We sell servo motors to builders of machine tools and transfer lines. They now ask for a 1.3 kW AC servo motor with a built-in encoder, for horizontal axes run by our present 200 V drives.

1. **Output.** 1.3 kW at 1,500 rpm, with 8.34 N m continuous and 23.3 N m peak. Top speed is 3,000 rpm. The drive gives 10.7 A continuous and 28 A peak.
2. **Machine side.** 130 mm square flange, 110 h7 pilot 6 mm high, four 9 mm holes on a 145 mm circle. The M8 screws go in from the motor's side. Shaft end 22 h6 x 40 mm with a 6 mm key and an M6 thread, its tip 58 mm in front of the flange face.
3. **Shaft load.** 686 N sideways and 343 N along the shaft, either way, at the tip. Bearings must last 10,000 hours at 1,500 rpm under both.
4. **Room and mass.** At most 205 mm behind the flange face, 130 mm above the shaft's axis with transit protection on the connectors, and 11 kg.
5. **Surroundings.** Still air up to 40 °C, no fan. IP67 with both plugs mated, except at the shaft, where the machine may splash oil.
6. **Connections.** MS3102A18-10P for power and earth, MS3102A20-29P for feedback, both on one side and square to the shaft. All outer metal is earthed through the power plug.
7. **Position.** 17 bits a turn over one RS-485 pair on a 5 V supply. The shaft must turn smoothly at crawling speed. No holding brake.
8. **Volume and price.** 12,000 a year, as a mid-priced product. Shorter and longer motors will follow and should reuse most of the tooling.
9. **Our shop.** We are a motor maker with our own tool room and winding line. Final assembly is on an open floor, where nobody can align sensors or fit shims.

The designer's answer:

## What the numbers ask

The bearings stand 119.5 mm apart, and the shaft's tip is 69.5 mm in front of the front one. The side load therefore puts 686 × 189 / 119.5 = 1,085 N on the front bearing and 399 N on the rear one. The drive fixes the current, so the winding must give at least 8.34 / 10.7 = 0.78 N m per ampere. With no fan, the fins must shed the heat.

## Three choices that set the layout

| Choice | Rejected | Why it loses | Taken |
|---|---|---|---|
| Winding | Coils spanning a whole pole | A span of 35 mm needs about 25 mm of coil head at each end, against 10 mm: 215 mm long, limit 205 | One coil on each of 12 teeth |
| Frame | Die-cast tube | 1.5° of draft over 122 mm is 3.2 mm a side, and each length needs a new die | Extrusion, sawn to length |
| Encoder | Disc straight on the motor shaft | Disc and sensor would have to be aligned on the open floor | Finished unit with its own bearings |

The frame's corners are cut back to a 60.5 mm radius. That leaves 12 mm from each mounting hole's centre to the frame, enough for an M8 head. It also limits the stator to 114 mm.

## Torque from 10.7 amperes

The rotor has eight poles of N38SH magnets, 72 mm across, in a 74 mm bore. A 0.3 mm aramid band leaves 0.7 mm of running gap. I count on a 1.0 T sine wave in the gap, so one pole carries 0.637 × 1.0 T × 29.06 × 85 mm = 1.57 mWb.

Each tooth has 76 turns, and the four coils of a phase are in parallel. Torque is 3/√2 × 4 × 76 × 0.866 × 0.966 × 1.57 mWb = 0.85 N m per ampere: 9.1 N m at 10.7 A and 23.8 N m at 28 A. At 3,000 rpm the motor generates 0.85 × 314 / √3 = 154 V between lines.

The price is a full slot. The 0.67 mm wire fills 26.8 of 43 mm², so the turns must lie in neat layers. It carries 2.7 A, or 7.6 A/mm².

Twelve teeth and eight poles cog every 15°. The magnets stand in two rows 7.5° apart, so the rows oppose each other. One lamination serves both, as the rear half of the stack is turned over.

## Holding the stator and the shaft

The stack is 0.16 mm larger than its bore. At 180 °C the frame grows 114 × 23e-6 × 160 = 0.42 mm, and the stack drops in. A set screw in a groove backs up the grip, which slackens when hot.

A 6205 in front takes all thrust, held by a shaft shoulder and a circlip, and by the flange and a screwed retainer. Its outer ring stands 0.2 mm proud, so the retainer always clamps it. The 6204 behind floats under a wave washer of 90 N. At the circlip groove, 23.9 mm across, the shaft sees 686 × 62 / 1,340 mm³ = 32 MPa in bending. A notch factor of 4 makes that 127 MPa, and C45 bears about 250 MPa in reversed bending.

Four M5 tie bolts pull both end shields onto the frame. At 5.9 kN each and a friction of 0.1, they hold 4 × 5.9 kN × 0.1 × 60 mm = 140 N m against 23.3. Their heads sink 0.5 mm below the mounting face.

## An encoder that arrives finished

The glass disc has 2,048 lines, each to be divided by 64 on the main board, which gives 131,072 steps or 17 bits. It runs 0.4 mm from the photodiode array. Two 6801 bearings in a turned housing keep that gap, and a dust ring under the main board shields the disc.

The hub slides on the shaft's stub, a cross pin turns it and one M4 screw holds it. A thin steel gimbal stops the housing from turning but lets it follow the shaft. Its outer screws are tightened last, so it needs no shims.

## Pieces and how they are made

| Pieces | Material | Process | What it asks of the shape |
|---|---|---|---|
| Frame | 6063-T6 | Extruded, sawn, bored | One section; tie bolt holes run through it |
| Flange, bracket, cover, pedestal | A380 | Die-cast, machined | Draft, even walls, 0.5 mm stock on seats |
| Laminations | M400-50A | Stamped, bonded | 0.5 mm sheet, 170 of each |
| Shaft | C45 | Turned, ground | Steps falling to both ends |
| Tie bolts | 23MnB4 | Headed, rolled | Plain shank, 20 mm thread |
| Bearing retainer | S355 | Stamped, tapped | Flat ring |
| Rotor end plates | 6061-T6 | Turned | Metal to drill for balance |
| Tooth insulators, dust ring | PBT-GF30 | Moulded | Draft along the shaft |
| Slot liners | PET | Drawn profile | 0.5 mm wall |
| Encoder housing; hub | 6061-T6; stainless 303 | Turned | Seats true to each other |
| Gimbal | Stainless 301 | Stamped | Flat |
| Boards | FR4 | Etched | Rings and a sector |
| Gaskets; grommet | NBR | Die-cut; moulded | Flat; parted under the lip |
| Connector caps | TPE | Moulded | Stretch off the core |
| Nameplate | PET | Die-cut | Flat film |

Bearings, seals, magnets, wire, disc, sensor, connectors, keys and small screws are bought.

## Leads, earth and water

Three 1.5 mm² leads run from a ring board on the winding, through a grommet in the frame, to the power receptacle. A loop lets the receptacle be lifted for soldering. The earth lead ends on its own M4 screw in the frame. The pedestal stands on bare metal at toe and heel, beside its gasket. Five thin wires join the feedback receptacle to the encoder.

O-rings seal the three spigots, and flat gaskets the pedestal and receptacles. Bonded seals lie under the retainer's screws. The shaft seal's lip faces the machine's oil.

## Assembly and service

1. Wind the stator, solder its board and shrink the frame on.
2. Build the rotor with its bearings and flange.
3. Fit the grommet, pedestal and power receptacle.
4. Guide the rotor in with a jig, add the bracket and tighten the tie bolts.
5. Press in the shaft seal.
6. Fit the encoder, store its zero electrically (the chip for this isn't in the model yet), then close the cover.

To change an encoder, lift the feedback receptacle, unplug the harness and take off the cover. The hub screw is reached through the main board's 9 mm hole. The zero must be stored again.

## Check against the brief

| Target | Verdict |
|---|---|
| 8.34 N m continuous in 40 °C air | To be tested; 9.1 N m calculated, but the winding's temperature must be worked out first |
| 23.3 N m peak | To be tested; 23.8 N m leaves 2%, less what saturation of the yoke takes. A field calculation at 28 A must settle whether the stack has to grow |
| 3,000 rpm on 200 V | To be tested under load; 154 V without it |
| Flange, shaft end, M8 access | Met: 130 mm square, pilot 110 h7 × 6 mm, four 9 mm holes on 145 mm; end 22 h6 × 40 mm, 6 mm key, M6, tip at 58 mm; an M8 head needs 7.5 of the 12 mm |
| 10,000 h of bearing life | Met: front bearing load 0.56 × 1,085 + 1.67 × 433 = 1,331 N, (14,000 / 1,331)³ million turns = 12,900 h |
| 205 mm, 130 mm | Met: 185 and 117 mm |
| 11 kg | Met by estimate: 9.6 kg |
| IP67, earthing | To be tested |
| Connectors | Met: MS3102A18-10P and MS3102A20-29P, both on top and square to the shaft |
| 17 bits over RS-485 | Open: the disc allows it, but the chips that divide its lines and send the data are not in the design yet. Before release the main board must gain an interpolator that also stores the zero, an RS-485 transceiver and a 3.3 V regulator for the sensor, all of the 125 °C grade; their room on the board and their price have to be worked out |
| Smooth crawl | To be tested |
| Shared tooling | Met: extrusion, castings and lamination dies serve other lengths |
| No alignment on the floor | Open: the gimbal needs no shims, but the zero can't be stored until the main board has its interpolator |
| Mid price | Open: parts, tools and labour at 12,000 a year must be costed before release |

The weak spots are mine to watch:

- **Iron and copper.** The yoke already carries 1.8 T from the magnets alone, and the slots are full.
- **Insulators.** PBT should stay below about 130 °C, though the wire would bear 155 °C. If the winding comes out hotter than 130 °C, they and the PET slot liners must be of PPS.
- **Encoder heat.** I expect up to 95 °C at full load, so its plug is of the 105 °C grade and its sensor and emitter of the 125 °C grade.
- **Encoder accuracy.** The disc has 0.05 mm of radial play before bonding. Uncentred, that is 0.05 / 18 rad, or 0.16°, so it must be centred when the unit is built.

design.py (build123d, millimetres) builds the pieces and their assembly, and ends with product, the parts list, where each made piece names the folder of its shop programs. Its other words: bodies: what moves as one, the first standing still; joins: how the copies of a body hold; joints: a tree, each at 0 in the pose drawn; flexible: thin and springy; cables: drawn only; order: each copy with the way it comes from, and how far; show: about six seconds of the product at work; stands: false if it is held, hung or bolted down; mounted: what a wall, door or bench holds; yearly: how many are made in a year; spec: the ratings, loads, sizes and flows of such a product; drives: what moves each axis; tolerances: datums, sizes and fits that matter, by piece. Part 1 of 2:

FILE: design.py
"""AC servo motor, 130 mm flange, 1.3 kW at 1500 rpm, with an optical encoder.

Pieces are built with z along the shaft (0 at the flange face), y up and x away from the viewer.
"""
import functools
import math

from build123d import *


# ---- Casting and fits
STOCK = 0.5  # on die-cast faces that are machined
DRAFT = 1.5
CORE_DRAFT = 3
LEAD_IN = 0.5
EDGE_BREAK = 0.3  # on the rims of both end shields
CAST_BREAK = EDGE_BREAK + STOCK  # beside a machined face, so that the cut runs out in it
SPIGOT_PLAY = 0.05
COVER_PLAY = 0.15
BOND_GAP = 0.02  # for retaining compound
BEARING_GRIP = 0.01  # journals within k6
M2_CLEAR = 2.2
M3_CLEAR = 3.4
M3_BLIND = 7.5  # thread depth
FRAME_M3_BLIND = 5.2  # these stop short of the bore, so that no water follows the screws in

FLANGE = 130
AXIS_HEIGHT = FLANGE / 2
FLANGE_CORNER = 27
FLANGE_T = 12
FLANGE_FRONT_T = 4
FLANGE_PARTING = EDGE_BREAK - FLANGE_FRONT_T
MOUNT_CIRCLE = 145
MOUNT_HOLE = 9
MOUNT_SINK = 1.5  # depth of the cast countersink behind each
MOUNT_BOSS_R = 8.5
LUG_HALF = 60.5
LUG_R = 12.5
PILOT_D = 110
PILOT_H = 6
PILOT_BORE = 103
WEB_T = 3.5
RIB_T = 3.5  # eight ribs inside the pilot
RIB_TOP = 2.5
FRONT_HUB_D = 60
SEAL_BOSS_D = 48
SPIGOT_L = 5.5  # both end shields
SPIGOT_WALL = 3.8

# ---- Frame
FRAME_L = 122
FRAME_END = -FLANGE_T - FRAME_L
FRAME_HALF = 64
SIDE_HALF = 37.8
CORNER_R = 60.5
FIN_T = 1.9
FIN_PITCH = 6.7
FINS = 9  # the tenth is the edge of the tie bolt's shoulder
SHOULDER_FROM = 22.5
SHOULDER_GROOVES = [25.7, 29.3, 32.9]
FINE_PITCH = 1.6
FINE_R = 0.5
WALL_GROOVES = 9
CORNER_GROOVES = 7
TOP_GROOVE = 34
EXTRUDED_BORE = 112
REGISTER_D = 114.5  # at both ends
REGISTER_L = 6.5
TIE_AT = (-55, 30)  # one in each side's shoulder
TIE_HOLE = 6
TIE_SEAT = -5.5
TIE_COUNTERBORE = 9.5
TIE_L = 137
TIE_THREAD = 20
LEAD_SLOT = (15, 12)
LEAD_SLOT_R = 4.5
LEAD_SLOT_Z = -120
GROMMET = dict(wall=1, length=9, lip=0.8, grip=0.2)
EARTH_AT = (12, -115)  # x and z, inside the pedestal
LUG_TURN = 240

# ---- Rear bracket and encoder cover
BRACKET_T = 4
BRACKET_FOOT = 60.5
JOINT_Z = -143
BRACKET_WALL = 3.5
BRACKET_ROOM_D = 86
REAR_HUB_D = 55
SHAFT_HOLE = 24
TIE_BOSS_R = 5.5
COVER_SPIGOT_D = 76.5
COVER_SPIGOT_BORE = 68
PAD_HALF = 50
PAD_SPAN = (-33, 22)
PAD_ROUND = 46.5
COVER_FLANGE_T = 6.5
COVER_SCREW_AT = (-44, -27)
COVER_END = -185
COVER_BACK = -184
COVER_WALL = 3
DRUM_R = 42
COVER_RIB_HALF = 48.5
COVER_RIB_R = 46.3
COVER_RIB_T = 3.2
COVER_RIB_PITCH = 8.6
COVER_RIB_ANGLES = [30, 39.5, 49]
KEEL_DEPTH = 47
KEEL_AT = [-19.5, -6.5, 6.5, 19.5]
KEEL_END = -179
RIB_NOSE = 3.5
COVER_DRAFT = 0.8

# ---- Receptacles: MIL-DTL-5015 box mounts MS3102A18-10P (power) and MS3102A20-29P (feedback)
POWER_Z = -111
SIGNAL_Z = -164
POWER_SEAT = 87
SIGNAL_SEAT = 66
POWER = dict(flange=35, holes=26.97, thread=28.58, barrel=25.4, gasket=41.5, cap=32.4, rim=0.8, shoulder=14, crown=31.6)
SIGNAL = dict(flange=38.1, holes=29.36, thread=31.75, barrel=28.6, gasket=43, cap=37.4, rim=3, shoulder=14, crown=34)
RECEPTACLE_FLANGE_T = 2
RECEPTACLE_FRONT = 19
RECEPTACLE_REAR = 7
CUP_L = 5
POWER_PIN_R = 5.6
POWER_TURN = 90  # of the receptacle on its seat: its key lies between pins D and A
PEDESTAL = (42, 39.5)  # across, along the shaft
PEDESTAL_TOE = 3.5
PEDESTAL_HEEL = 1.3
PEDESTAL_FOOT_H = 3.3
PEDESTAL_TOE_H = 9
PEDESTAL_WALL = 3.2
PEDESTAL_CHANNEL = 39  # for the gasket; toe and heel stand on bare metal, which earths the pedestal
PEDESTAL_CHANNEL_H = 1.5  # it sets the gasket's squeeze
PEDESTAL_GASKET_T = 2
SIGNAL_WELL = 32
GASKET_T = 1
GASKET_SET = 0.85  # as squeezed
GASKET_HOLE = 3.2
GASKET_PLAY = 0.4
CAP_H = 25.5
CAP_ROOF = 22.5
CAP_GAP = 1
NAMEPLATE = (32, 40, 0.2)
NAMEPLATE_Z = -47

# ---- Shaft: end 22 h6 x 40 with a DIN 6885 keyway
SHAFT_TIP = 58
SHAFT_END_D = 22
SHAFT_END_L = 40
END_THREAD = (6, 18)
OUTPUT_KEY = (6, 6, 32, 3.5)  # width, height, length, depth in the shaft
OUTPUT_KEY_Z = 39
ROTOR_KEY = (10, 8, 80, 5)
CORE_SEAT_D = 36
COLLAR_D = 40
STUB_D = 8
STUB_NECK_D = 14
STUB_FROM = -147
STUB_END = -158
STUB_THREAD = (4, 6.1)
CROSS_PIN = (2, 12)
CROSS_PIN_Z = -148.6
END_CENTRE = 7.5  # 60 degree centres, across their mouths
STUB_CENTRE = 4.8

# ---- Bearings and seals
FRONT_BEARING = (25, 52, 15)  # 6205
REAR_BEARING = (20, 47, 14)  # 6204
ENCODER_BEARING = (12, 21, 5)  # 6801
FRONT_BEARING_Z = -4  # its front face
REAR_BEARING_Z = -124
FRONT_BEARING_BACK = FRONT_BEARING_Z - FRONT_BEARING[2]
REAR_BEARING_BACK = REAR_BEARING_Z - REAR_BEARING[2]
WAVE_H = 2.2  # as fitted
WAVE_BITE = 0.15  # drawn so far into each seat; it is 1 higher when free
SEAL = (25, 40, 7)
SEAL_Z = -2  # its back; it goes in from outside, with its lip toward the machine's oil
SEAL_SHOULDER_D = 35
CIRCLIP_T = 1.2  # DIN 471 25 x 1.2
CIRCLIP_GROOVE = (23.9, 1.3)
RETAINER = (44, 72, 4)
RETAINER_SCREW_R = 31
RETAINER_SEAT = -4
BONDED_SEAL = (4.1, 7, 1)
CLAMP_GAP = 0.2  # the outer ring stands proud of its hub, so the retainer always grips it
FRAME_O_RING = (111, 2)
COVER_O_RING = (74, 1.5)
O_RING_FROM = 1.4  # from the spigot's shoulder to its groove
SQUEEZED = 0.77  # groove depth over cord
GROOVE_WIDTH = 1.35  # over cord

# ---- Stator and rotor: 12 teeth, 8 poles
SHEET = 0.5
LAMINATIONS = 170
STACK_L = SHEET * LAMINATIONS
STACK_FRONT = -27
STACK_BACK = STACK_FRONT - STACK_L
STACK_MID = STACK_FRONT - STACK_L / 2
STATOR_D = 114
STATOR_GRIP = 0.16  # shrink fit; the frame gives back 0.09 when hot
STATOR_NOTCH = (-14, 53.6)  # x and floor of a groove behind a tooth; the set screw's tip keys the stack in it
STATOR_SCREW = (5, 10)
STATOR_SCREW_Z = -107
STATOR_BORE = 74
TEETH = 12
HALF_PITCH = 180 / TEETH
TOOTH_W = 11.5
SHOE_X = 39.5
YOKE_X = 50
SLOT_MOUTH = 3.2
SLOT_R = 0.8
SHOE_R = 0.3
PEG_R = 53
PEG_D = 2
PEG_HOLE = PEG_D + 0.1
LINER_T = 0.5  # folded aramid and polyester sheet is 0.25; a drawn profile can be no thinner
LINER_OVERHANG = 1.5  # creepage from the wire to the iron
LINER_LIP = 1.5  # it turns so far down into the slot's mouth, to keep the wire off the shoe
INSULATOR_BASE = 3
INSULATOR_PLAY = 0.1
INSULATOR_WALL = 1.5
INSULATOR_H = 10
COIL_GAP = 1.1  # from the middle of the slot: half of the winding needle's lane
COIL_END_AT = (46, 3.5)
COIL_END_D = 0.8
BOARD_T = 1.6
RING_BOARD = (76, 106)
RING_BOARD_Z = STACK_BACK - INSULATOR_H
PHASE_PAD_Y = 50
PHASE_HOLE = 1.8
COIL_HOLE = 1.1
PHASE_PAD_X = [-6.5, 6.5, 0]  # U, V, W
POLES = 8
CORE_D = 68
CORE_FLAT = 31
MAGNET_W = 24
MAGNET_D = 72
MAGNET_ROWS = 2
SKEW = 360 / math.lcm(TEETH, POLES) / 4  # of each row from the key; half a cogging period between the rows
BAND_T = 0.3
END_PLATE = (71, 3)
END_PLATE_GRIP = 0.08
END_PLATE_EDGE = 0.4

# ---- Encoder
GIMBAL_Z = JOINT_Z - SPIGOT_L
GIMBAL_T = 0.3
GIMBAL_THREAD = 5.5
GIMBAL_RING = (46, 66)
GIMBAL_FLATS = (38, 58)  # across the window and across the rim
GIMBAL_BRIDGE = (28, 1)  # length and width of the strip that carries each tab, and of the slot behind it
GIMBAL_INNER_R = 14.5
GIMBAL_OUTER_R = 34
ENCODER_FRONT = GIMBAL_Z - GIMBAL_T
ENCODER_DECK = -161
ENCODER_D = 60
ENCODER_PLATE_T = 4
ENCODER_BOSS_D = 37
ENCODER_LAND = (18, 1)  # bore and width; it parts the outer rings, so that the bearings can be preloaded back to back
DISC = (12, 42, 1)
DISC_Z = -163.1  # its chrome side, 0
TRACK_R = 18
HUB_FLANGE_D = 18
HUB_SEAT = -161
HUB_END = -165
HUB_SLOT = (CROSS_PIN[0] + 0.04, 3)
DUST_RING_H = 10.5
DUST_RING_WALL = 1.6
POST_R = 26
POST_ANGLES = [45, 135, 210, 330]
MAIN_BOARD_Z = ENCODER_DECK - DUST_RING_H
MAIN_BOARD_HOLE = 9
DETECTOR_BOARD_T = 0.8
DETECTOR_BOARD = (12, 27.5, 53)  # inner and outer radius, half angle
DETECTOR_SCREW_R = 24
DETECTOR_SCREW_ANGLES = [227, 313]
STACKERS = [(-9, -22.8), (9, -22.8)]  # supply, sine, cosine and index; commutation tracks
STACKER_WAYS = [5, 4]  # unlike, so that neither fits the other's place
STACKER_PITCH = 1.27
SOCKET_Y = 24.5


def polar(r, angle):
    return r * math.cos(math.radians(angle)), r * math.sin(math.radians(angle))


def pinwheel(x, y):
    return [(x, y), (y, -x), (-x, -y), (-y, x)]


def square(pitch):
    return pinwheel(pitch / 2, pitch / 2)


def level(z):
    return Plane.XY.offset(z)


def deck(height, z):
    """A plane that looks up, at that height over the axis and that place along it."""
    return Plane(origin=(0, height, z), x_dir=(1, 0, 0), z_dir=(0, 1, 0))


def half_section(*points):
    """The face that is revolved about z, from its (radius, z) corners."""
    return Face(Wire.make_polygon([(r, 0, z) for r, z in points]))


def lean(depth, angle=CORE_DRAFT):
    return abs(depth) * math.tan(math.radians(angle))


def drafted(sketch, z, to, angle, blend=0, bevel=0):
    """A prism from z to another level, leaning in all round; blend rounds its far end, or bevel chamfers it."""
    prism = Solid.extrude(sketch.face().translate((0, 0, z)), (0, 0, to - z))
    flanks = [face for face in prism.faces() if abs(face.normal_at().Z) < 0.1]
    prism = prism.draft(flanks, Plane(origin=(0, 0, z), z_dir=(0, 0, to - z)), angle)
    rim = prism.edges().filter_by_position(Axis.Z, to - 0.01, to + 0.01)
    if bevel:
        return prism.chamfer(bevel, None, rim)
    return prism.fillet(blend, rim) if blend else prism


CORE_HOLE = {3: 2.5, 4: 3.3, 6: 5}


def run_out(d):
    """Drilled length under a blind thread."""
    return 2 * (d - CORE_HOLE[d])


def blind_holes(places, d, mouth, depth, way):
    """Tapped holes along z, each with the drill's run-out and point."""
    core, floor = CORE_HOLE[d], depth + run_out(d)
    steps = [(0, 0), (d / 2, 0), (d / 2, depth), (core / 2, depth), (core / 2, floor), (0, floor + 0.182 * core)]
    hole = Solid.revolve(half_section(*[(r, mouth + way * z) for r, z in steps]), 360, Axis.Z)
    return [Pos(x, y) * hole for x, y in places]


def spigot_outline(d, shoulder, way, cord, play=SPIGOT_PLAY):
    """A spigot's flank from its shoulder to its tip, with the O-ring groove and the lead-in."""
    r, root = (d - play) / 2, d / 2 - SQUEEZED * cord
    steps = [(r, 0), (r, O_RING_FROM), (root, O_RING_FROM), (root, O_RING_FROM + GROOVE_WIDTH * cord), (r, O_RING_FROM + GROOVE_WIDTH * cord),
             (r, SPIGOT_L - LEAD_IN), (r - LEAD_IN, SPIGOT_L)]
    return [(x, shoulder + way * z) for x, z in steps]


def o_ring_z(shoulder, way, cord):
    return shoulder + way * (O_RING_FROM + GROOVE_WIDTH * cord / 2)


TIE_HOLES = pinwheel(*TIE_AT)
MOUNT_HOLES = pinwheel(*polar(MOUNT_CIRCLE / 2, 45))
RETAINER_HOLES = pinwheel(*polar(RETAINER_SCREW_R, 45))
COVER_HOLES = pinwheel(*COVER_SCREW_AT)
GIMBAL_OUTER = [(0, GIMBAL_OUTER_R), (0, -GIMBAL_OUTER_R)]
GIMBAL_INNER = [(GIMBAL_INNER_R, 0), (-GIMBAL_INNER_R, 0)]
POSTS = [polar(POST_R, a) for a in POST_ANGLES]
DETECTOR_HOLES = [polar(DETECTOR_SCREW_R, a) for a in DETECTOR_SCREW_ANGLES]
STACKER_PINS = [[(x + STACKER_PITCH * (i - (ways - 1) / 2), y) for i in range(ways)] for (x, y), ways in zip(STACKERS, STACKER_WAYS)]
FAR = 95  # a radius outside every casting
UPRIGHT = (Align.CENTER, Align.CENTER, Align.MIN)


# ================================================================ housing
def cross_outline(half):
    """Four sides and four recessed corners, as the frame has them."""
    with BuildSketch() as outline:
        Rectangle(2 * half, 2 * SIDE_HALF)
        Rectangle(2 * SIDE_HALF, 2 * half)
        Circle(CORNER_R)
    return outline.sketch


def pad_outline():
    """The cover's joint face: a pinwheel that passes the tie bolts."""
    with BuildSketch() as outline:
        Circle(PAD_ROUND)
        with PolarLocations(0, 4):
            with Locations((-PAD_HALF, PAD_SPAN[0])):
                Rectangle(PAD_HALF / 2, PAD_SPAN[1] - PAD_SPAN[0], align=Align.MIN)
        fillet(outline.vertices(), 2)
    return outline.sketch


@functools.cache
def flange_casting():
    hub, spigot_bore = FRONT_HUB_D / 2, REGISTER_D / 2 - SPIGOT_WALL
    top, back = PILOT_H + STOCK, -FLANGE_T - STOCK
    with BuildSketch() as lugs:  # the rear layer steps in round each mounting hole
        add(cross_outline(FLANGE / 2))
        RectangleRounded(2 * LUG_HALF, 2 * LUG_HALF, LUG_R)
        fillet(lugs.vertices().filter_by(lambda v: abs(min(abs(v.X), abs(v.Y)) - SIDE_HALF) < 0.01), 1.2)
    with BuildSketch() as plate:
        RectangleRounded(FLANGE, FLANGE, FLANGE_CORNER)
    with BuildPart() as casting:
        add(drafted(plate.sketch, FLANGE_PARTING, STOCK, DRAFT, bevel=CAST_BREAK))
        add(drafted(plate.sketch, FLANGE_PARTING, -FLANGE_FRONT_T, 45))
        add(drafted(lugs.sketch, FLANGE_PARTING, back, DRAFT, bevel=CAST_BREAK))
        # Pilot, spigot and bearing hub
        revolve(half_section((0, top), (PILOT_D / 2 + STOCK, top), (PILOT_D / 2 + STOCK + lean(PILOT_H), 0), (REGISTER_D / 2 + STOCK + lean(SPIGOT_L), back),
                             (REGISTER_D / 2 + STOCK, back - SPIGOT_L), (0, back - SPIGOT_L)), Axis.Z)
        revolve(half_section((0, -FLANGE_T), (spigot_bore - lean(SPIGOT_L), -FLANGE_T), (spigot_bore, back - SPIGOT_L), (0, back - SPIGOT_L)), Axis.Z, mode=Mode.SUBTRACT)
        with BuildSketch(mode=Mode.PRIVATE) as boss:
            Circle(hub + 0.4)
            with Locations(*RETAINER_HOLES):
                Circle(5)
            fillet(boss.vertices(), 2)
        add(drafted(boss.sketch, -FLANGE_T, FRONT_BEARING_BACK - STOCK, CORE_DRAFT))
        # The face inside the pilot is sunk, and cored out between the ribs
        revolve(half_section((SEAL_BOSS_D / 2 - CAST_BREAK, top), (PILOT_BORE / 2 + CAST_BREAK, top), (PILOT_BORE / 2, top - CAST_BREAK), (PILOT_BORE / 2 - 0.3, RIB_TOP),
                             (SEAL_BOSS_D / 2 + 0.3, RIB_TOP), (SEAL_BOSS_D / 2, top - CAST_BREAK)), Axis.Z, mode=Mode.SUBTRACT)
        with BuildSketch(mode=Mode.PRIVATE) as pockets:
            Circle(PILOT_BORE / 2 - 0.6)
            Circle(hub - 0.5, mode=Mode.SUBTRACT)
            with PolarLocations(0, 4, angular_range=180):
                Rectangle(PILOT_D, RIB_T - 0.5, mode=Mode.SUBTRACT)
            with Locations(*RETAINER_HOLES):
                Circle(5.5, mode=Mode.SUBTRACT)
            fillet(pockets.vertices(), 2)
        add([drafted(face, RIB_TOP, WEB_T - FLANGE_T, CORE_DRAFT, 1) for face in pockets.faces()], mode=Mode.SUBTRACT)
        # So is the mounting face, between its rim and the bosses
        with BuildSketch(mode=Mode.PRIVATE) as relief:
            Circle(FLANGE / 2 - WEB_T)
            Rectangle(2 * (LUG_HALF - WEB_T), 2 * (LUG_HALF - WEB_T))
            Circle(PILOT_D / 2 + 1.2, mode=Mode.SUBTRACT)
            with Locations(*MOUNT_HOLES):
                Circle(MOUNT_BOSS_R, mode=Mode.SUBTRACT)
            with Locations(*TIE_HOLES):
                Circle(MOUNT_BOSS_R - 1, mode=Mode.SUBTRACT)
            fillet(relief.vertices(), 1.2)
        add([drafted(face, STOCK, WEB_T - FLANGE_T, CORE_DRAFT, 0.6) for face in relief.faces()], mode=Mode.SUBTRACT)
        # Cored bores
        revolve(half_section((0, top), (SEAL[1] / 2 - STOCK, top), (SEAL[1] / 2 - STOCK - 0.4, SEAL_Z + STOCK), (SEAL_SHOULDER_D / 2 - STOCK, SEAL_Z + STOCK),
                             (SEAL_SHOULDER_D / 2 - STOCK - 0.15, FRONT_BEARING_Z - STOCK), (FRONT_BEARING[1] / 2 - STOCK - 0.6, FRONT_BEARING_Z - STOCK),
                             (FRONT_BEARING[1] / 2 - 0.4, FRONT_BEARING_BACK - STOCK), (0, FRONT_BEARING_BACK - STOCK)), Axis.Z, mode=Mode.SUBTRACT)
        with Locations(*[(x, y, back) for x, y in MOUNT_HOLES]):
            Cone(3.4, 4.1, FLANGE_T + 2 * STOCK, align=UPRIGHT, mode=Mode.SUBTRACT)
            Cone(MOUNT_HOLE / 2 + CAST_BREAK, MOUNT_HOLE / 2 + CAST_BREAK - MOUNT_SINK, MOUNT_SINK, align=UPRIGHT, mode=Mode.SUBTRACT)
        with Locations(*[(x, y, TIE_SEAT + STOCK) for x, y in TIE_HOLES]):
            Cone(3.9, 4.35, -TIE_SEAT, align=UPRIGHT, mode=Mode.SUBTRACT)
        with Locations(*[(x, y, FRONT_BEARING_BACK - STOCK) for x, y in RETAINER_HOLES]):
            Cone(1.4, 2.1, RIB_TOP - FRONT_BEARING_BACK + STOCK, align=UPRIGHT, mode=Mode.SUBTRACT)
    return casting.part


HUB_FACE = FRONT_BEARING_BACK + CLAMP_GAP
FLANGE_FRONT_CUT = [(PILOT_D / 2 - LEAD_IN, PILOT_H), (PILOT_D / 2, PILOT_H - LEAD_IN), (PILOT_D / 2, 0)]
FLANGE_SPIGOT = spigot_outline(REGISTER_D, -FLANGE_T, -1, FRAME_O_RING[1])
FLANGE_BORES = [(FRONT_BEARING[1] / 2 + LEAD_IN, HUB_FACE), (FRONT_BEARING[1] / 2, HUB_FACE + LEAD_IN), (FRONT_BEARING[1] / 2, FRONT_BEARING_Z),
                (SEAL_SHOULDER_D / 2, FRONT_BEARING_Z), (SEAL_SHOULDER_D / 2, SEAL_Z)]
SEAL_BORE = [(SEAL[1] / 2 + 0.3, PILOT_H), (SEAL[1] / 2, PILOT_H - 1), (SEAL[1] / 2, SEAL_Z)]


def make_front_flange():
    with BuildPart() as flange:
        add(flange_casting())
        revolve(half_section((0, PILOT_H), *FLANGE_FRONT_CUT, (FAR, 0), (FAR, 10), (0, 10)), Axis.Z, mode=Mode.SUBTRACT)
        revolve(half_section((FAR, -FLANGE_T), *FLANGE_SPIGOT, (45, FLANGE_SPIGOT[-1][1]), (45, HUB_FACE), *FLANGE_BORES, *SEAL_BORE[::-1], (0, PILOT_H), (0, -25), (FAR, -25)), Axis.Z, mode=Mode.SUBTRACT)
        with Locations(*MOUNT_HOLES):
            CounterSinkHole(MOUNT_HOLE / 2, MOUNT_HOLE / 2 + EDGE_BREAK, counter_sink_angle=90)
        with Locations(*TIE_HOLES):
            CounterBoreHole(2.75, TIE_COUNTERBORE / 2, -TIE_SEAT, FLANGE_T + 0.1)
            CounterSinkHole(TIE_COUNTERBORE / 2, TIE_COUNTERBORE / 2 + EDGE_BREAK, -TIE_SEAT, 90)
        with Locations(*[(x, y, RIB_TOP) for x, y in RETAINER_HOLES]):
            CounterBoreHole(2.25, 3.75, RIB_TOP - RETAINER_SEAT)
    return flange.part


@functools.cache
def frame_section():
    with BuildSketch() as section:
        Circle(CORNER_R)
        with Locations((0, FRAME_HALF)):
            Rectangle(2 * SIDE_HALF, FRAME_HALF / 2, align=(Align.CENTER, Align.MAX))
        # Both sides and the underside are finned, each with a shoulder for its tie bolt
        with PolarLocations(0, 3, angular_range=270):
            with Locations(*[(-FRAME_HALF, -SIDE_HALF + i * FIN_PITCH) for i in range(FINS)]):
                Rectangle(FRAME_HALF / 2, FIN_T, align=Align.MIN)
            with Locations((-FRAME_HALF, SHOULDER_FROM)):
                Rectangle(FRAME_HALF / 2, SIDE_HALF - SHOULDER_FROM, align=Align.MIN)
            with Locations(*[(-FRAME_HALF, y) for y in SHOULDER_GROOVES]):
                RectangleRounded(2, 2.2, 0.5, mode=Mode.SUBTRACT)
        tips = section.vertices().filter_by(lambda v: abs(max(abs(v.X), abs(v.Y)) - FRAME_HALF) < 0.01)
        fillet(tips, 0.4)
        fillet(section.vertices().filter_by(lambda v: abs(math.hypot(v.X, v.Y) - CORNER_R) < 0.01), 0.8)
        # Fine grooves in the corners and along the top
        with Locations(*[(-SIDE_HALF, FRAME_HALF - (i + 1) * FINE_PITCH) for i in range(WALL_GROOVES)], (-TOP_GROOVE, FRAME_HALF), (TOP_GROOVE, FRAME_HALF)):
            Circle(FINE_R, mode=Mode.SUBTRACT)
        step = math.degrees(FINE_PITCH / CORNER_R)
        with Locations(*[polar(CORNER_R, corner + step * (i - CORNER_GROOVES // 2)) for corner in range(45, 360, 90) for i in range(CORNER_GROOVES)]):
            Circle(FINE_R, mode=Mode.SUBTRACT)
        Circle(EXTRUDED_BORE / 2, mode=Mode.SUBTRACT)
        with Locations(*TIE_HOLES, (-TIE_AT[1] - 0.5, -TIE_AT[0] + 1.5)):  # the fifth only evens the wall
            Circle(TIE_HOLE / 2, mode=Mode.SUBTRACT)
    return section.sketch


def register(face, way):
    return [(REGISTER_D / 2 + LEAD_IN, face), (REGISTER_D / 2, face + way), (REGISTER_D / 2, face + way * REGISTER_L)]


FRONT_BORES = [*register(-FLANGE_T, -1), (STATOR_D / 2, -FLANGE_T - REGISTER_L - 1), (STATOR_D / 2, STACK_BACK), (EXTRUDED_BORE / 2, STACK_BACK)]
REAR_BORES = [*register(FRAME_END, 1), (EXTRUDED_BORE / 2, FRAME_END + REGISTER_L + 1)]


def make_frame():
    with BuildPart() as frame:
        extrude(level(FRAME_END) * frame_section(), amount=FRAME_L)
        revolve(half_section((0, -FLANGE_T), *FRONT_BORES, *REAR_BORES[::-1], (0, FRAME_END)), Axis.Z, mode=Mode.SUBTRACT)
        with BuildSketch(deck(FRAME_HALF, LEAD_SLOT_Z)):
            RectangleRounded(*LEAD_SLOT, LEAD_SLOT_R)
        with BuildSketch(deck(FRAME_HALF, 0)):
            with Locations((EARTH_AT[0], -EARTH_AT[1])):
                Circle(2)  # M4, protective earth
            with Locations((STATOR_NOTCH[0], -STATOR_SCREW_Z)):
                Circle(STATOR_SCREW[0] / 2)
        extrude(amount=-12, mode=Mode.SUBTRACT)
        add([deck(FRAME_HALF, POWER_Z) * hole for hole in blind_holes(square(POWER["holes"]), 3, 0, FRAME_M3_BLIND, -1)], mode=Mode.SUBTRACT)
    return frame.part


WAVE_SEAT = REAR_BEARING_BACK - WAVE_H
BRACKET_BACK = FRAME_END - BRACKET_T
BRACKET_PARTING = BRACKET_BACK + EDGE_BREAK


@functools.cache
def bracket_casting():
    spigot, room, hub, floor = REGISTER_D / 2, BRACKET_ROOM_D / 2, REAR_HUB_D / 2, JOINT_Z + BRACKET_WALL
    tip, ring_end = FRAME_END + SPIGOT_L + STOCK, GIMBAL_Z - STOCK
    with BuildSketch() as plate:
        add(cross_outline(FRAME_HALF))
        with Locations((0, -BRACKET_FOOT - 0.3)):
            Rectangle(FLANGE, 10, align=(Align.CENTER, Align.MAX), mode=Mode.SUBTRACT)
        fillet(plate.vertices(), 1)
    with BuildPart() as casting:
        add(drafted(plate.sketch, BRACKET_PARTING, FRAME_END + STOCK, DRAFT, bevel=CAST_BREAK))
        add(drafted(plate.sketch, BRACKET_PARTING, BRACKET_BACK, 45))
        add(drafted(pad_outline(), BRACKET_BACK, JOINT_Z - STOCK, DRAFT, bevel=CAST_BREAK))
        with BuildSketch(mode=Mode.PRIVATE) as bosses:
            with Locations(*TIE_HOLES):
                Circle(TIE_BOSS_R)
        add([drafted(face, BRACKET_PARTING, JOINT_Z - STOCK, CORE_DRAFT, bevel=CAST_BREAK) for face in bosses.faces()])
        # Both spigots and the room round the bearing hub
        revolve(half_section((spigot + STOCK + lean(SPIGOT_L), FRAME_END), (spigot + STOCK, tip), (spigot - SPIGOT_WALL, tip), (spigot - SPIGOT_WALL - lean(SPIGOT_L), FRAME_END)), Axis.Z)
        revolve(half_section((COVER_SPIGOT_D / 2 + STOCK + lean(SPIGOT_L), JOINT_Z), (COVER_SPIGOT_D / 2 + STOCK, ring_end), (0, ring_end), (0, JOINT_Z)), Axis.Z)
        revolve(half_section((0, JOINT_Z), (COVER_SPIGOT_BORE / 2 - 0.4, JOINT_Z), (COVER_SPIGOT_BORE / 2, ring_end), (0, ring_end)), Axis.Z, mode=Mode.SUBTRACT)
        with Locations(*[(x, y, ring_end) for x, y in GIMBAL_OUTER]):
            Cone(3.2, 3.5, JOINT_Z - ring_end, align=UPRIGHT)
        revolve(half_section((0, floor), (room - 2.3, floor), (room - 0.3, floor + 2), (room, FRAME_END), (spigot - SPIGOT_WALL - lean(SPIGOT_L), FRAME_END),
                             (spigot - SPIGOT_WALL, tip), (0, tip)), Axis.Z, mode=Mode.SUBTRACT)
        revolve(half_section((0, floor), (hub + 2.3, floor), (hub + 0.8, floor + 1.5), (hub, REAR_BEARING_Z + STOCK), (0, REAR_BEARING_Z + STOCK)), Axis.Z)
        with BuildSketch(level(floor)):
            with PolarLocations((hub + room) / 2, 6):
                Rectangle(room - hub + 4, RIB_T)
        extrude(amount=FRAME_END - floor - 0.5, taper=CORE_DRAFT)
        with Locations(*[(x, y, FRAME_END - 1) for x, y in COVER_HOLES]):
            Cone(4.3, 4, 4, align=UPRIGHT)
        revolve(half_section((0, REAR_BEARING_Z + STOCK), (REAR_BEARING[1] / 2 - 0.4, REAR_BEARING_Z + STOCK), (REAR_BEARING[1] / 2 - STOCK - 0.6, WAVE_SEAT + STOCK),
                             (SHAFT_HOLE / 2 - 0.4, WAVE_SEAT + STOCK), (SHAFT_HOLE / 2 - 0.7, JOINT_Z), (0, JOINT_Z)), Axis.Z, mode=Mode.SUBTRACT)
        # Cored leads for the drills
        with Locations(*[(x, y, JOINT_Z - STOCK) for x, y in COVER_HOLES]):
            Cone(1.15, 0.9, M3_BLIND + STOCK, align=UPRIGHT, mode=Mode.SUBTRACT)
        with Locations(*[(x, y, JOINT_Z - STOCK) for x, y in TIE_HOLES]):
            Cone(1.9, 1.5, FRAME_END - JOINT_Z + 2 * STOCK, align=UPRIGHT, mode=Mode.SUBTRACT)
    return casting.part


BRACKET_SPIGOT = spigot_outline(REGISTER_D, FRAME_END, 1, FRAME_O_RING[1])
COVER_SPIGOT = spigot_outline(COVER_SPIGOT_D, JOINT_Z, -1, COVER_O_RING[1], COVER_PLAY)
BRACKET_BORES = [(REAR_BEARING[1] / 2 + LEAD_IN, REAR_BEARING_Z), (REAR_BEARING[1] / 2, REAR_BEARING_Z - LEAD_IN), (REAR_BEARING[1] / 2, WAVE_SEAT),
                 (SHAFT_HOLE / 2, WAVE_SEAT), (SHAFT_HOLE / 2, JOINT_Z)]


def make_rear_bracket():
    with BuildPart() as bracket:
        add(bracket_casting())
        revolve(half_section((FAR, FRAME_END), *BRACKET_SPIGOT, (35, BRACKET_SPIGOT[-1][1]), (35, REAR_BEARING_Z), *BRACKET_BORES, (0, JOINT_Z), (0, -120), (FAR, -120)), Axis.Z, mode=Mode.SUBTRACT)
        revolve(half_section((FAR, JOINT_Z), *COVER_SPIGOT, (0, GIMBAL_Z), (0, -152), (FAR, -152)), Axis.Z, mode=Mode.SUBTRACT)
        with Locations(*[(x, y, FRAME_END) for x, y in TIE_HOLES]):
            Hole(2.5, 10)  # M5
        add(blind_holes(COVER_HOLES, 3, JOINT_Z, M3_BLIND, 1), mode=Mode.SUBTRACT)
        add(blind_holes(GIMBAL_OUTER, 3, GIMBAL_Z, GIMBAL_THREAD, 1), mode=Mode.SUBTRACT)
    return bracket.part


def well_outline(size, holes, boss):
    """The room in a pedestal, which leaves a boss at each screw."""
    with BuildSketch() as outline:
        Rectangle(size[0], holes - 2 * boss)
        Rectangle(holes - 2 * boss, size[1])
        inner = outline.vertices().filter_by(lambda v: abs(abs(v.X) - abs(v.Y)) < 0.01)
        fillet([v for v in outline.vertices() if v not in inner], 1.7)
        fillet(outline.vertices().filter_by(lambda v: abs(abs(v.X) - abs(v.Y)) < 0.01), 2.5)
    return outline.sketch


def cover_room():
    """What the main core forms."""
    r, floor = COVER_SPIGOT_D / 2 - 0.4, COVER_BACK + COVER_WALL
    return half_section((0, JOINT_Z + STOCK), (r, JOINT_Z + STOCK), (r - lean(floor - JOINT_Z, 1.6), floor + 1.5), (r - lean(floor - JOINT_Z, 1.6) - 1.5, floor), (0, floor))


def cover_well():
    """What the slide forms, down to where it meets the main core."""
    with BuildPart() as slide:
        add(drafted(well_outline((SIGNAL_WELL, SIGNAL_WELL), SIGNAL["holes"], 3.2), STOCK, -SIGNAL_SEAT + 30, 1.5))
        with Locations(*[(x, y, -5) for x, y in square(SIGNAL["holes"])]):
            Cone(0.95, 1.15, 5 + STOCK, align=UPRIGHT)  # cored leads for the drill
    return deck(SIGNAL_SEAT, SIGNAL_Z) * slide.part


def cover_dimples():
    """They core out the roots of the two front screw bosses."""
    with BuildSketch(mode=Mode.PRIVATE) as mouths:
        with Locations((-SIGNAL_WELL / 2, DRUM_R + 6), (SIGNAL_WELL / 2, DRUM_R + 6)):
            RectangleRounded(5, 12, 2)
    return [drafted(face, JOINT_Z + STOCK, JOINT_Z - COVER_FLANGE_T, CORE_DRAFT, 1) for face in mouths.faces()]


@functools.cache
def cover_rib(half, end):
    """A rib right across the cover, which thins toward the rear and is rounded off there."""
    start = JOINT_Z - COVER_FLANGE_T
    end_half = half - lean(end - start, COVER_DRAFT)
    with BuildPart() as rib:
        with BuildSketch(Plane.XZ) as plan:
            Polygon((-half, start), (-end_half, end), (end_half, end), (half, start), align=None)
            fillet(plan.vertices().group_by(Axis.Y)[0], RIB_NOSE)
        extrude(amount=COVER_RIB_T / 2, both=True)
        draft(rib.faces().filter_by(Axis.Y), Plane(origin=(0, 0, start), z_dir=(0, 0, -1)), COVER_DRAFT)
        fillet(rib.edges().filter_by(lambda e: e.center().Z < start - 1 and abs(e.center().Y) > 0.5), 0.7)
    return rib.part


@functools.cache
def cover_skin():
    flange_back = JOINT_Z - COVER_FLANGE_T
    with BuildSketch() as drum:
        Circle(DRUM_R)
        with Locations((0, SIGNAL_SEAT + STOCK + 0.5)):
            Rectangle(PEDESTAL[0] + 0.6, SIGNAL_SEAT / 2 + 5, align=(Align.CENTER, Align.MAX))
        fillet(drum.vertices().filter_by(lambda v: 30 < v.Y < DRUM_R), 5)
    with BuildPart() as skin:
        add(drafted(drum.sketch, JOINT_Z + STOCK, COVER_BACK, COVER_DRAFT))
        fillet(skin.faces().sort_by(Axis.Z)[0].edges().filter_by(lambda e: e.center().Y < SIGNAL_SEAT - 1), 1.2)
        add(drafted(pad_outline(), JOINT_Z + STOCK, flange_back, DRAFT))
        with BuildSketch() as step:
            with Locations((0, PAD_HALF)):
                RectangleRounded(PEDESTAL[0] + 8, 6, 2)
        add(drafted(step.sketch, JOINT_Z + STOCK, flange_back - 0.5, DRAFT))
        # Five ribs run right round the back; three above and three below stand radially
        add([Pos(0, row * COVER_RIB_PITCH) * cover_rib(COVER_RIB_HALF, COVER_END) for row in range(-2, 3)])
        for angle in [way * a for way in (1, -1) for a in COVER_RIB_ANGLES]:
            add(Rot(0, 0, angle) * cover_rib(COVER_RIB_R, COVER_BACK + 1.5))
        keel = cover_rib(KEEL_DEPTH, KEEL_END).split(Plane.YZ)
        add([Pos(x, 0) * Rot(0, 0, -90) * keel for x in KEEL_AT])
    return skin.part


@functools.cache
def cover_casting():
    with BuildPart() as casting:
        add(cover_skin())
        revolve(cover_room(), Axis.Z, mode=Mode.SUBTRACT)
        add(cover_well(), mode=Mode.SUBTRACT)
        add(cover_dimples(), mode=Mode.SUBTRACT)
        with BuildSketch(deck(SIGNAL_SEAT + STOCK, SIGNAL_Z)):
            Rectangle(60, 60)
        extrude(amount=5, mode=Mode.SUBTRACT)
    return casting.part


COVER_BORE = [(COVER_SPIGOT_D / 2 + LEAD_IN, JOINT_Z), (COVER_SPIGOT_D / 2, JOINT_Z - 1), (COVER_SPIGOT_D / 2, GIMBAL_Z - 0.5), (COVER_SPIGOT_D / 2 - 1, GIMBAL_Z - 1.5)]


def make_encoder_cover():
    with BuildPart() as cover:
        add(cover_casting())
        revolve(half_section((FAR, JOINT_Z), *COVER_BORE, (0, COVER_BORE[-1][1]), (0, -140), (FAR, -140)), Axis.Z, mode=Mode.SUBTRACT)
        with Locations(*[(x, y, JOINT_Z) for x, y in COVER_HOLES]):
            Hole(M3_CLEAR / 2, COVER_FLANGE_T + 0.1)
        with BuildSketch(deck(SIGNAL_SEAT, SIGNAL_Z)):
            Rectangle(60, 60)
        extrude(amount=5, mode=Mode.SUBTRACT)
        add([deck(SIGNAL_SEAT, SIGNAL_Z) * hole for hole in blind_holes(square(SIGNAL["holes"]), 3, 0, M3_BLIND, -1)], mode=Mode.SUBTRACT)
    return cover.part


PEDESTAL_H = POWER_SEAT - FRAME_HALF
PEDESTAL_ROOM = (PEDESTAL[0] - 2 * PEDESTAL_WALL, PEDESTAL[1] - 2 * PEDESTAL_WALL)


def pedestal_foot():
    """Seen from above; -y is toward the flange."""
    with BuildSketch() as outline:
        with Locations((0, (PEDESTAL_HEEL - PEDESTAL_TOE) / 2)):
            RectangleRounded(PEDESTAL[0] + 1, PEDESTAL[1] + PEDESTAL_TOE + PEDESTAL_HEEL, 2.5)
    return outline.sketch


@functools.cache
def pedestal_casting():
    front = -PEDESTAL[1] / 2
    with BuildPart() as casting:
        with BuildSketch(level(-STOCK)):
            RectangleRounded(PEDESTAL[0] + 0.4, PEDESTAL[1] + 0.4, 2.5)
        extrude(amount=PEDESTAL_H + 2 * STOCK, taper=1.1)
        add(drafted(pedestal_foot(), -STOCK, PEDESTAL_FOOT_H, DRAFT))
        with BuildSketch(level(PEDESTAL_FOOT_H)):  # the toe slopes up into the front wall
            with Locations((0, front)):
                RectangleRounded(PEDESTAL[0] - 0.4, 2 * PEDESTAL_TOE - 0.4, 2)
        with BuildSketch(level(PEDESTAL_TOE_H)):
            with Locations((0, front + 1)):
                RectangleRounded(PEDESTAL[0] - 1.4, 2 * PEDESTAL_TOE - 2, 2)
        loft()
        add(drafted(well_outline(PEDESTAL_ROOM, POWER["holes"], 4), -STOCK, PEDESTAL_H - PEDESTAL_WALL, 2.2, 0.8), mode=Mode.SUBTRACT)
        with Locations((0, 0, -STOCK)):
            Cone(POWER["barrel"] / 2 + 1.4, POWER["barrel"] / 2 + 0.3, PEDESTAL_H + 2 * STOCK, align=UPRIGHT, mode=Mode.SUBTRACT)
        with Locations(*[(x, y, -STOCK) for x, y in square(POWER["holes"])]):
            Cone(2.4, M3_CLEAR / 2, PEDESTAL_H + 2 * STOCK, align=UPRIGHT, mode=Mode.SUBTRACT)
    return casting.part


def make_power_pedestal():
    with BuildPart() as pedestal:
        add(pedestal_casting())
        split(bisect_by=level(0), keep=Keep.TOP)
        split(bisect_by=level(PEDESTAL_H), keep=Keep.BOTTOM)
        Box(2 * PEDESTAL[0], PEDESTAL_CHANNEL, PEDESTAL_CHANNEL_H, align=UPRIGHT, mode=Mode.SUBTRACT)
    return pedestal.part


def slot_outline(grown):
    with BuildSketch(mode=Mode.PRIVATE) as outline:
        RectangleRounded(LEAD_SLOT[0] + 2 * grown, LEAD_SLOT[1] + 2 * grown, LEAD_SLOT_R + grown)
    return outline.sketch


def grommet_passage():
    return drafted(slot_outline(0.1 - GROMMET["wall"]), GROMMET["wall"], -GROMMET["length"], 1)


def make_lead_grommet():
    """Keeps the phase leads off the edges of the slot."""
    with BuildPart() as grommet:
        add(drafted(slot_outline(GROMMET["grip"]), 0, -GROMMET["length"], 1))
        add(drafted(slot_outline(GROMMET["lip"]), 0, GROMMET["wall"], CORE_DRAFT))
        add(grommet_passage(), mode=Mode.SUBTRACT)
    return grommet.part


def make_pedestal_gasket():
    with BuildPart() as gasket:
        with BuildSketch():
            RectangleRounded(PEDESTAL[0] + 1, PEDESTAL_CHANNEL - GASKET_PLAY, 1)
            add(well_outline((PEDESTAL_ROOM[0] - 1, PEDESTAL_ROOM[1] - 1), POWER["holes"], 5), mode=Mode.SUBTRACT)
            with Locations(*square(POWER["holes"])):
                Circle(GASKET_HOLE / 2, mode=Mode.SUBTRACT)
        extrude(amount=PEDESTAL_GASKET_T)
    return gasket.part


def receptacle_gasket(size):
    with BuildPart() as gasket:
        with BuildSketch():
            RectangleRounded(size["gasket"], size["gasket"], 1)
            Circle((size["barrel"] + GASKET_PLAY) / 2, mode=Mode.SUBTRACT)
            with Locations(*square(size["holes"])):
                Circle(GASKET_HOLE / 2, mode=Mode.SUBTRACT)
        extrude(amount=GASKET_T)
    return gasket.part


def make_power_gasket():
    return receptacle_gasket(POWER)


def make_signal_gasket():
    return receptacle_gasket(SIGNAL)


def cap_room(size):
    """The inside of a cap, a little under the thread that it grips."""
    bore = size["thread"] / 2 - 0.05
    with BuildPart() as room:
        with BuildSketch(Plane.XZ) as section:
            Polygon((0, 0), (bore + 0.5, 0), (bore, 0.8), (bore - 0.25, CAP_ROOF - 1), (2, CAP_ROOF + 1.4), (0, CAP_ROOF + 1.8), align=None)
            fillet(section.vertices().sort_by_distance((bore, CAP_ROOF - 1, 0))[0], 4.5)
        revolve(axis=Axis.Z)
    return room.part


def cap(size):
    """A soft shipping cap: a dome with a pip."""
    r, crown = size["cap"] / 2, size["crown"] / 2
    corners = {(r - 0.2, size["shoulder"]): 10, (crown, CAP_H - 2.2): 6.5, (2.6, CAP_H + 0.1): 1.5, (1.4, CAP_H + 0.8): 2}
    with BuildPart() as part:
        with BuildSketch(Plane.XZ) as section:
            Polygon((0, 0), (r - size["rim"] / 3, 0), (r, size["rim"]), *corners, (0, CAP_H + 0.8), align=None)
            for corner, radius in corners.items():
                fillet(section.vertices().sort_by_distance((*corner, 0))[0], radius)
        revolve(axis=Axis.Z)
        add(cap_room(size), mode=Mode.SUBTRACT)
    return part.part


def make_power_cap():
    return cap(POWER)


def make_signal_cap():
    return cap(SIGNAL)


def make_nameplate():
    with BuildPart() as plate:
        with BuildSketch():
            RectangleRounded(*NAMEPLATE[:2], 1)
        extrude(amount=NAMEPLATE[2])
    return plate.part


# ================================================================ rotor
COLLAR_Z = STACK_FRONT + END_PLATE[1]
SEAT_END = STACK_BACK - END_PLATE[1] - 1.5
SHOULDER_Z = SHAFT_TIP - SHAFT_END_L
# Diameter, where it ends toward the rear, chamfer of the free edge
SHAFT_FRONT_STEPS = [(SHAFT_END_D, SHOULDER_Z, 1), (FRONT_BEARING[0] + BEARING_GRIP, FRONT_BEARING_BACK, 1), (31, COLLAR_Z + 2, 0.3), (COLLAR_D, COLLAR_Z, 0.3)]
# Diameter, where it ends toward the front, chamfer of the free edge
SHAFT_REAR_STEPS = [(STUB_D - 0.02, STUB_FROM, 0.5), (STUB_NECK_D, REAR_BEARING_BACK - 1, 0.3), (REAR_BEARING[0] + BEARING_GRIP, REAR_BEARING_Z, 0.8), (26, SEAT_END, 0.3), (CORE_SEAT_D, COLLAR_Z, 0.8)]


def stepped(steps, start, way):
    """(radius, z) corners of a stepped shaft, from its free end inward."""
    corners = []
    for d, end, edge in steps:
        corners += [(d / 2 - edge, start), (d / 2, start + way * edge), (d / 2, end)]
        start = end
    return corners


def make_shaft():
    with BuildPart() as shaft:
        revolve(half_section((0, SHAFT_TIP), *stepped(SHAFT_FRONT_STEPS, SHAFT_TIP, -1), *stepped(SHAFT_REAR_STEPS, STUB_END, 1)[::-1], (0, STUB_END)), Axis.Z)
        with BuildSketch(level(FRONT_BEARING_Z)):
            Circle(FRONT_BEARING[0])
            Circle(CIRCLIP_GROOVE[0] / 2, mode=Mode.SUBTRACT)
        extrude(amount=CIRCLIP_GROOVE[1], mode=Mode.SUBTRACT)
        for (width, _, length, depth), d, z in ((OUTPUT_KEY, SHAFT_END_D, OUTPUT_KEY_Z), (ROTOR_KEY, CORE_SEAT_D, STACK_MID)):
            with BuildSketch(key_plane(d / 2 - depth, z)):
                SlotOverall(length, width)
            extrude(amount=depth, mode=Mode.SUBTRACT)
        add(blind_holes([(0, 0)], END_THREAD[0], SHAFT_TIP, END_THREAD[1], -1), mode=Mode.SUBTRACT)
        add(blind_holes([(0, 0)], STUB_THREAD[0], STUB_END, STUB_THREAD[1], 1), mode=Mode.SUBTRACT)
        with Locations(key_plane(0, CROSS_PIN_Z)):
            Cylinder(CROSS_PIN[0] / 2, STUB_NECK_D, mode=Mode.SUBTRACT)
        for mouth, d, way in ((SHAFT_TIP, END_CENTRE, -1), (STUB_END, STUB_CENTRE, 1)):
            revolve(half_section((0, mouth), (d / 2, mouth), (0, mouth + way * d / 2 * math.sqrt(3))), Axis.Z, mode=Mode.SUBTRACT)
    return shaft.part


def key_plane(r, z):
    return Plane(origin=(r, 0, z), x_dir=(0, 0, 1), z_dir=(1, 0, 0))


ROTOR_BORE = CORE_SEAT_D + 0.04
ROTOR_KEYWAY = CORE_SEAT_D / 2 + 3.3  # DIN 6885
ROTOR_KEYWAY_W = ROTOR_KEY[0] + 0.04
MAGNET_SEAT_W = MAGNET_W + 0.3
ROTOR_PILOT = (25, 3)  # radius, diameter: four holes that line the stack up


def make_rotor_lamination():
    with BuildPart() as lamination:
        with BuildSketch():
            Circle(CORE_D / 2)
            with PolarLocations(CORE_FLAT + 2.5, POLES, SKEW):
                RectangleRounded(5, MAGNET_SEAT_W, 0.3, mode=Mode.SUBTRACT)
            Circle(ROTOR_BORE / 2, mode=Mode.SUBTRACT)
            with Locations((ROTOR_KEYWAY - 4, 0)):
                RectangleRounded(8, ROTOR_KEYWAY_W, 0.3, mode=Mode.SUBTRACT)
            with PolarLocations(ROTOR_PILOT[0], 4, 45):
                Circle(ROTOR_PILOT[1] / 2, mode=Mode.SUBTRACT)
        extrude(amount=SHEET)
    return lamination.part


def make_rotor_end_plate():
    with BuildPart() as plate:
        with BuildSketch():
            Circle(END_PLATE[0] / 2)
            Circle((CORE_SEAT_D - END_PLATE_GRIP) / 2, mode=Mode.SUBTRACT)
        extrude(amount=END_PLATE[1])
        chamfer(plate.edges().filter_by(GeomType.CIRCLE), END_PLATE_EDGE)
    return plate.part


MAGNET_L = STACK_L / MAGNET_ROWS


def make_magnet():
    with BuildPart() as magnet:
        with BuildSketch(level(0.05)) as loaf:
            with Locations((CORE_FLAT, 0)):
                Rectangle(10, MAGNET_W, align=(Align.MIN, Align.CENTER))
            Circle(MAGNET_D / 2, mode=Mode.INTERSECT)
            chamfer(loaf.vertices().group_by(Axis.X)[0], 0.3)
        extrude(amount=MAGNET_L - 0.1)
    return magnet.part


def ring(bore, outside, height):
    with BuildPart() as part:
        with BuildSketch():
            Circle(outside / 2)
            Circle(bore / 2, mode=Mode.SUBTRACT)
        extrude(amount=height)
    return part.part


def make_rotor_band():
    return ring(MAGNET_D, MAGNET_D + 2 * BAND_T, STACK_L)


def make_bearing_retainer():
    with BuildPart() as retainer:
        add(ring(*RETAINER))
        with Locations(*RETAINER_HOLES):
            Hole(2)  # M4
    return retainer.part


# ================================================================ stator
def from_tooth(x, y, side):
    """A point beside a tooth, in the frame of the slot that lies along +x."""
    c, s = polar(1, HALF_PITCH)
    return x * c + y * s, side * (x * s - y * c)


SHOE_TIP = SHOE_X * math.tan(math.radians(HALF_PITCH)) - SLOT_MOUTH / 2 / math.cos(math.radians(HALF_PITCH))
SLOT_APEX = YOKE_X / math.cos(math.radians(HALF_PITCH))


def slot_corners():
    """One slot as (x, y, corner radius), open into the bore."""
    def flank(side):
        return [(STATOR_BORE / 2 - 1, side * SLOT_MOUTH / 2, 0.3), (*from_tooth(SHOE_X, SHOE_TIP, side), SHOE_R),
                (*from_tooth(SHOE_X, TOOTH_W / 2, side), SLOT_R), (*from_tooth(YOKE_X, TOOTH_W / 2, side), SLOT_R)]
    return [*flank(-1), (SLOT_APEX, 0, SLOT_R), *flank(1)[::-1]]

def make_stator_lamination():
    with BuildSketch() as slot:
        Polygon(*[c[:2] for c in slot_corners()], align=None)
        for x, y, r in slot_corners():
            fillet(slot.vertices().sort_by_distance((x, y, 0))[0], r)
    with BuildPart() as lamination:
        with BuildSketch():
            Circle((STATOR_D + STATOR_GRIP) / 2)
            with Locations(Rot(0, 0, -HALF_PITCH) * Pos(*STATOR_NOTCH)):
                RectangleRounded(STATOR_SCREW[0] + 0.2, 6, 0.4, align=(Align.CENTER, Align.MIN), mode=Mode.SUBTRACT)
            Circle(STATOR_BORE / 2, mode=Mode.SUBTRACT)
            with PolarLocations(0, TEETH, HALF_PITCH):
                add(slot.sketch, mode=Mode.SUBTRACT)
            with PolarLocations(PEG_R, TEETH):
                Circle(PEG_HOLE / 2, mode=Mode.SUBTRACT)
        extrude(amount=SHEET)
    return lamination.part


LINER_L = STACK_L + 2 * LINER_OVERHANG


def liner_path(inset):
    """The liner's corners, that far inside the slot's wall."""
    def flank(side):
        tip = from_tooth(SHOE_X + inset, SHOE_TIP + inset * math.tan(math.radians(45 + HALF_PITCH / 2)), side)
        lip = from_tooth(SHOE_X, SHOE_TIP, side)[0] - LINER_LIP, tip[1]
        return [lip, tip, from_tooth(SHOE_X + inset, TOOTH_W / 2 + inset, side), from_tooth(YOKE_X - inset, TOOTH_W / 2 + inset, side)]
    return [*flank(-1), ((YOKE_X - inset) / YOKE_X * SLOT_APEX, 0), *flank(1)[::-1]]


def make_slot_liner():
    with BuildPart() as liner:
        with BuildSketch():
            with BuildLine():
                for inset in (0, LINER_T):
                    FilletPolyline(*liner_path(inset), radius=[SHOE_R + inset, *[SLOT_R - inset] * 5, SHOE_R + inset])
                Line(liner_path(0)[0], liner_path(LINER_T)[0])
                Line(liner_path(0)[-1], liner_path(LINER_T)[-1])
            make_face()
        extrude(amount=LINER_L)
    return liner.part


WINDOW_HALF = TOOTH_W / 2 + LINER_T
WINDOW_R = 1.5
COIL_X = (SHOE_X + 0.6, YOKE_X - 0.6)
INSULATOR_FOOT = PEG_R + 2


def insulator_pocket():
    with BuildSketch(mode=Mode.PRIVATE) as mouth:
        with Locations(((SHOE_X + YOKE_X) / 2, 0)):
            RectangleRounded(YOKE_X - SHOE_X, TOOTH_W - 2 * INSULATOR_WALL - 2 * INSULATOR_PLAY, 1)
    return drafted(mouth.sketch, 0, INSULATOR_BASE - INSULATOR_WALL, 2, 0.5)


def make_tooth_insulator():
    """It stands between the ends of the two liners."""
    inner, outer = SHOE_X - INSULATOR_PLAY, YOKE_X + INSULATOR_PLAY
    with BuildPart() as insulator:
        with BuildSketch(Plane.YZ.offset(inner - 0.5)) as saddle:
            Trapezoid(TOOTH_W - 2 * INSULATOR_PLAY, INSULATOR_BASE, 89, align=(Align.CENTER, Align.MIN))
            fillet(saddle.vertices().group_by(Axis.Y)[-1], WINDOW_R - LINER_T)
        extrude(amount=outer - inner + 1)
        add(insulator_pocket(), mode=Mode.SUBTRACT)
        with BuildSketch():
            with Locations((inner - INSULATOR_WALL / 2, 0)):
                RectangleRounded(INSULATOR_WALL, 17, 0.5)
            with Locations((outer + INSULATOR_WALL / 2, 0)):
                RectangleRounded(INSULATOR_WALL, 24, 0.5)
        extrude(amount=INSULATOR_H, taper=0.8)
        with BuildSketch():
            with Locations((INSULATOR_FOOT, 0)):
                RectangleRounded(INSULATOR_FOOT - outer - 0.5, 6, 0.5, align=(Align.MAX, Align.CENTER))
        extrude(amount=INSULATOR_WALL, taper=1)
        with Locations((PEG_R, 0, 0)):
            Cone(PEG_D / 2 - 0.1, PEG_D / 2, 2.4, align=(Align.CENTER, Align.CENTER, Align.MAX))
    return insulator.part


def make_coil():
    """76 turns of 0.67 mm wire round one tooth, with its two ends; the turns are drawn as one solid"""
    window = (2 * WINDOW_HALF, STACK_L + 2 * INSULATOR_BASE)
    with BuildPart() as coil:
        for x in COIL_X:
            build = x * math.tan(math.radians(HALF_PITCH)) - COIL_GAP - WINDOW_HALF
            with BuildSketch(Plane.YZ.offset(x)):
                RectangleRounded(window[0] + 2 * build, window[1] + 2 * build, WINDOW_R + build)
        loft(ruled=True)
        with BuildSketch(Plane.YZ.offset(COIL_X[0])):
            RectangleRounded(*window, WINDOW_R)
        extrude(amount=COIL_X[1] - COIL_X[0], mode=Mode.SUBTRACT)
        with BuildSketch(level(-window[1] / 2 - 2)):
            with Locations(COIL_END_AT, (COIL_END_AT[0], -COIL_END_AT[1])):
                Circle(COIL_END_D / 2)
        extrude(amount=-(INSULATOR_H + BOARD_T + 1 - INSULATOR_BASE - 2))
    return coil.part


TOOTH_ANGLES = [HALF_PITCH + 2 * HALF_PITCH * i for i in range(TEETH)]  # a slot lies under the lead hole
# Boards are seen from the rear: their x is the motor's -x
COIL_PADS = [[polar(math.hypot(*COIL_END_AT), a + way * math.degrees(math.atan2(COIL_END_AT[1], COIL_END_AT[0]))) for way in (1, -1)] for a in TOOTH_ANGLES]


def make_connection_board():
    with BuildPart() as board:
        add(ring(*RING_BOARD, BOARD_T))
        with Locations(*[pad for pair in COIL_PADS for pad in pair]):
            Hole(COIL_HOLE / 2)
        with Locations(*[(x, PHASE_PAD_Y) for x in PHASE_PAD_X]):
            Hole(PHASE_HOLE / 2)
    return board.part


# ================================================================ encoder
ENCODER_LAND_Z = ENCODER_DECK + ENCODER_BEARING[2]
ENCODER_BEARINGS_Z = [ENCODER_DECK, ENCODER_LAND_Z + ENCODER_LAND[1]]
HOUSING_R = (ENCODER_BEARING[1] + BOND_GAP) / 2
HOUSING_REAR_SEAT = [(HOUSING_R + 0.3, ENCODER_DECK), (HOUSING_R, ENCODER_DECK + 0.3), (HOUSING_R, ENCODER_LAND_Z), (ENCODER_LAND[0] / 2, ENCODER_LAND_Z)]
HOUSING_FRONT_SEAT = [(HOUSING_R + 0.3, ENCODER_FRONT), (HOUSING_R, ENCODER_FRONT - 0.3), (HOUSING_R, ENCODER_BEARINGS_Z[1]), (ENCODER_LAND[0] / 2, ENCODER_BEARINGS_Z[1])]
HOUSING_OUTSIDE = [(ENCODER_BOSS_D / 2 - 0.3, ENCODER_FRONT), (ENCODER_BOSS_D / 2, ENCODER_FRONT - 0.3), (ENCODER_BOSS_D / 2, ENCODER_DECK + ENCODER_PLATE_T),
                   (ENCODER_D / 2, ENCODER_DECK + ENCODER_PLATE_T), (ENCODER_D / 2, ENCODER_DECK)]


def make_encoder_housing():
    with BuildPart() as housing:
        revolve(half_section(*HOUSING_REAR_SEAT, *HOUSING_FRONT_SEAT[::-1], *HOUSING_OUTSIDE), Axis.Z)
        with Locations(*[(x, y, ENCODER_DECK + ENCODER_PLATE_T) for x, y in POSTS + DETECTOR_HOLES]):
            Hole(1, ENCODER_PLATE_T)  # M2
        add(blind_holes(GIMBAL_INNER, 3, ENCODER_FRONT, GIMBAL_THREAD, -1), mode=Mode.SUBTRACT)
    return housing.part


HUB_D = ENCODER_BEARING[0] - BOND_GAP
HUB_OUTSIDE = [(HUB_D / 2 - 0.4, STUB_FROM), (HUB_D / 2, STUB_FROM - 0.4), (HUB_D / 2, ENCODER_DECK), (7, ENCODER_DECK), (7, ENCODER_DECK - 0.6), (HUB_FLANGE_D / 2, ENCODER_DECK - 0.6),
               (HUB_FLANGE_D / 2, DISC_Z), (DISC[0] / 2 - 0.05, DISC_Z), (DISC[0] / 2 - 0.05, HUB_END + 0.3), (DISC[0] / 2 - 0.35, HUB_END)]
HUB_INSIDE = [(3.75, HUB_END), (3.75, HUB_SEAT), (2.25, HUB_SEAT), (2.25, STUB_END - 1), (STUB_D / 2, STUB_END - 1), (STUB_D / 2, STUB_FROM - 0.3), (STUB_D / 2 + 0.3, STUB_FROM)]
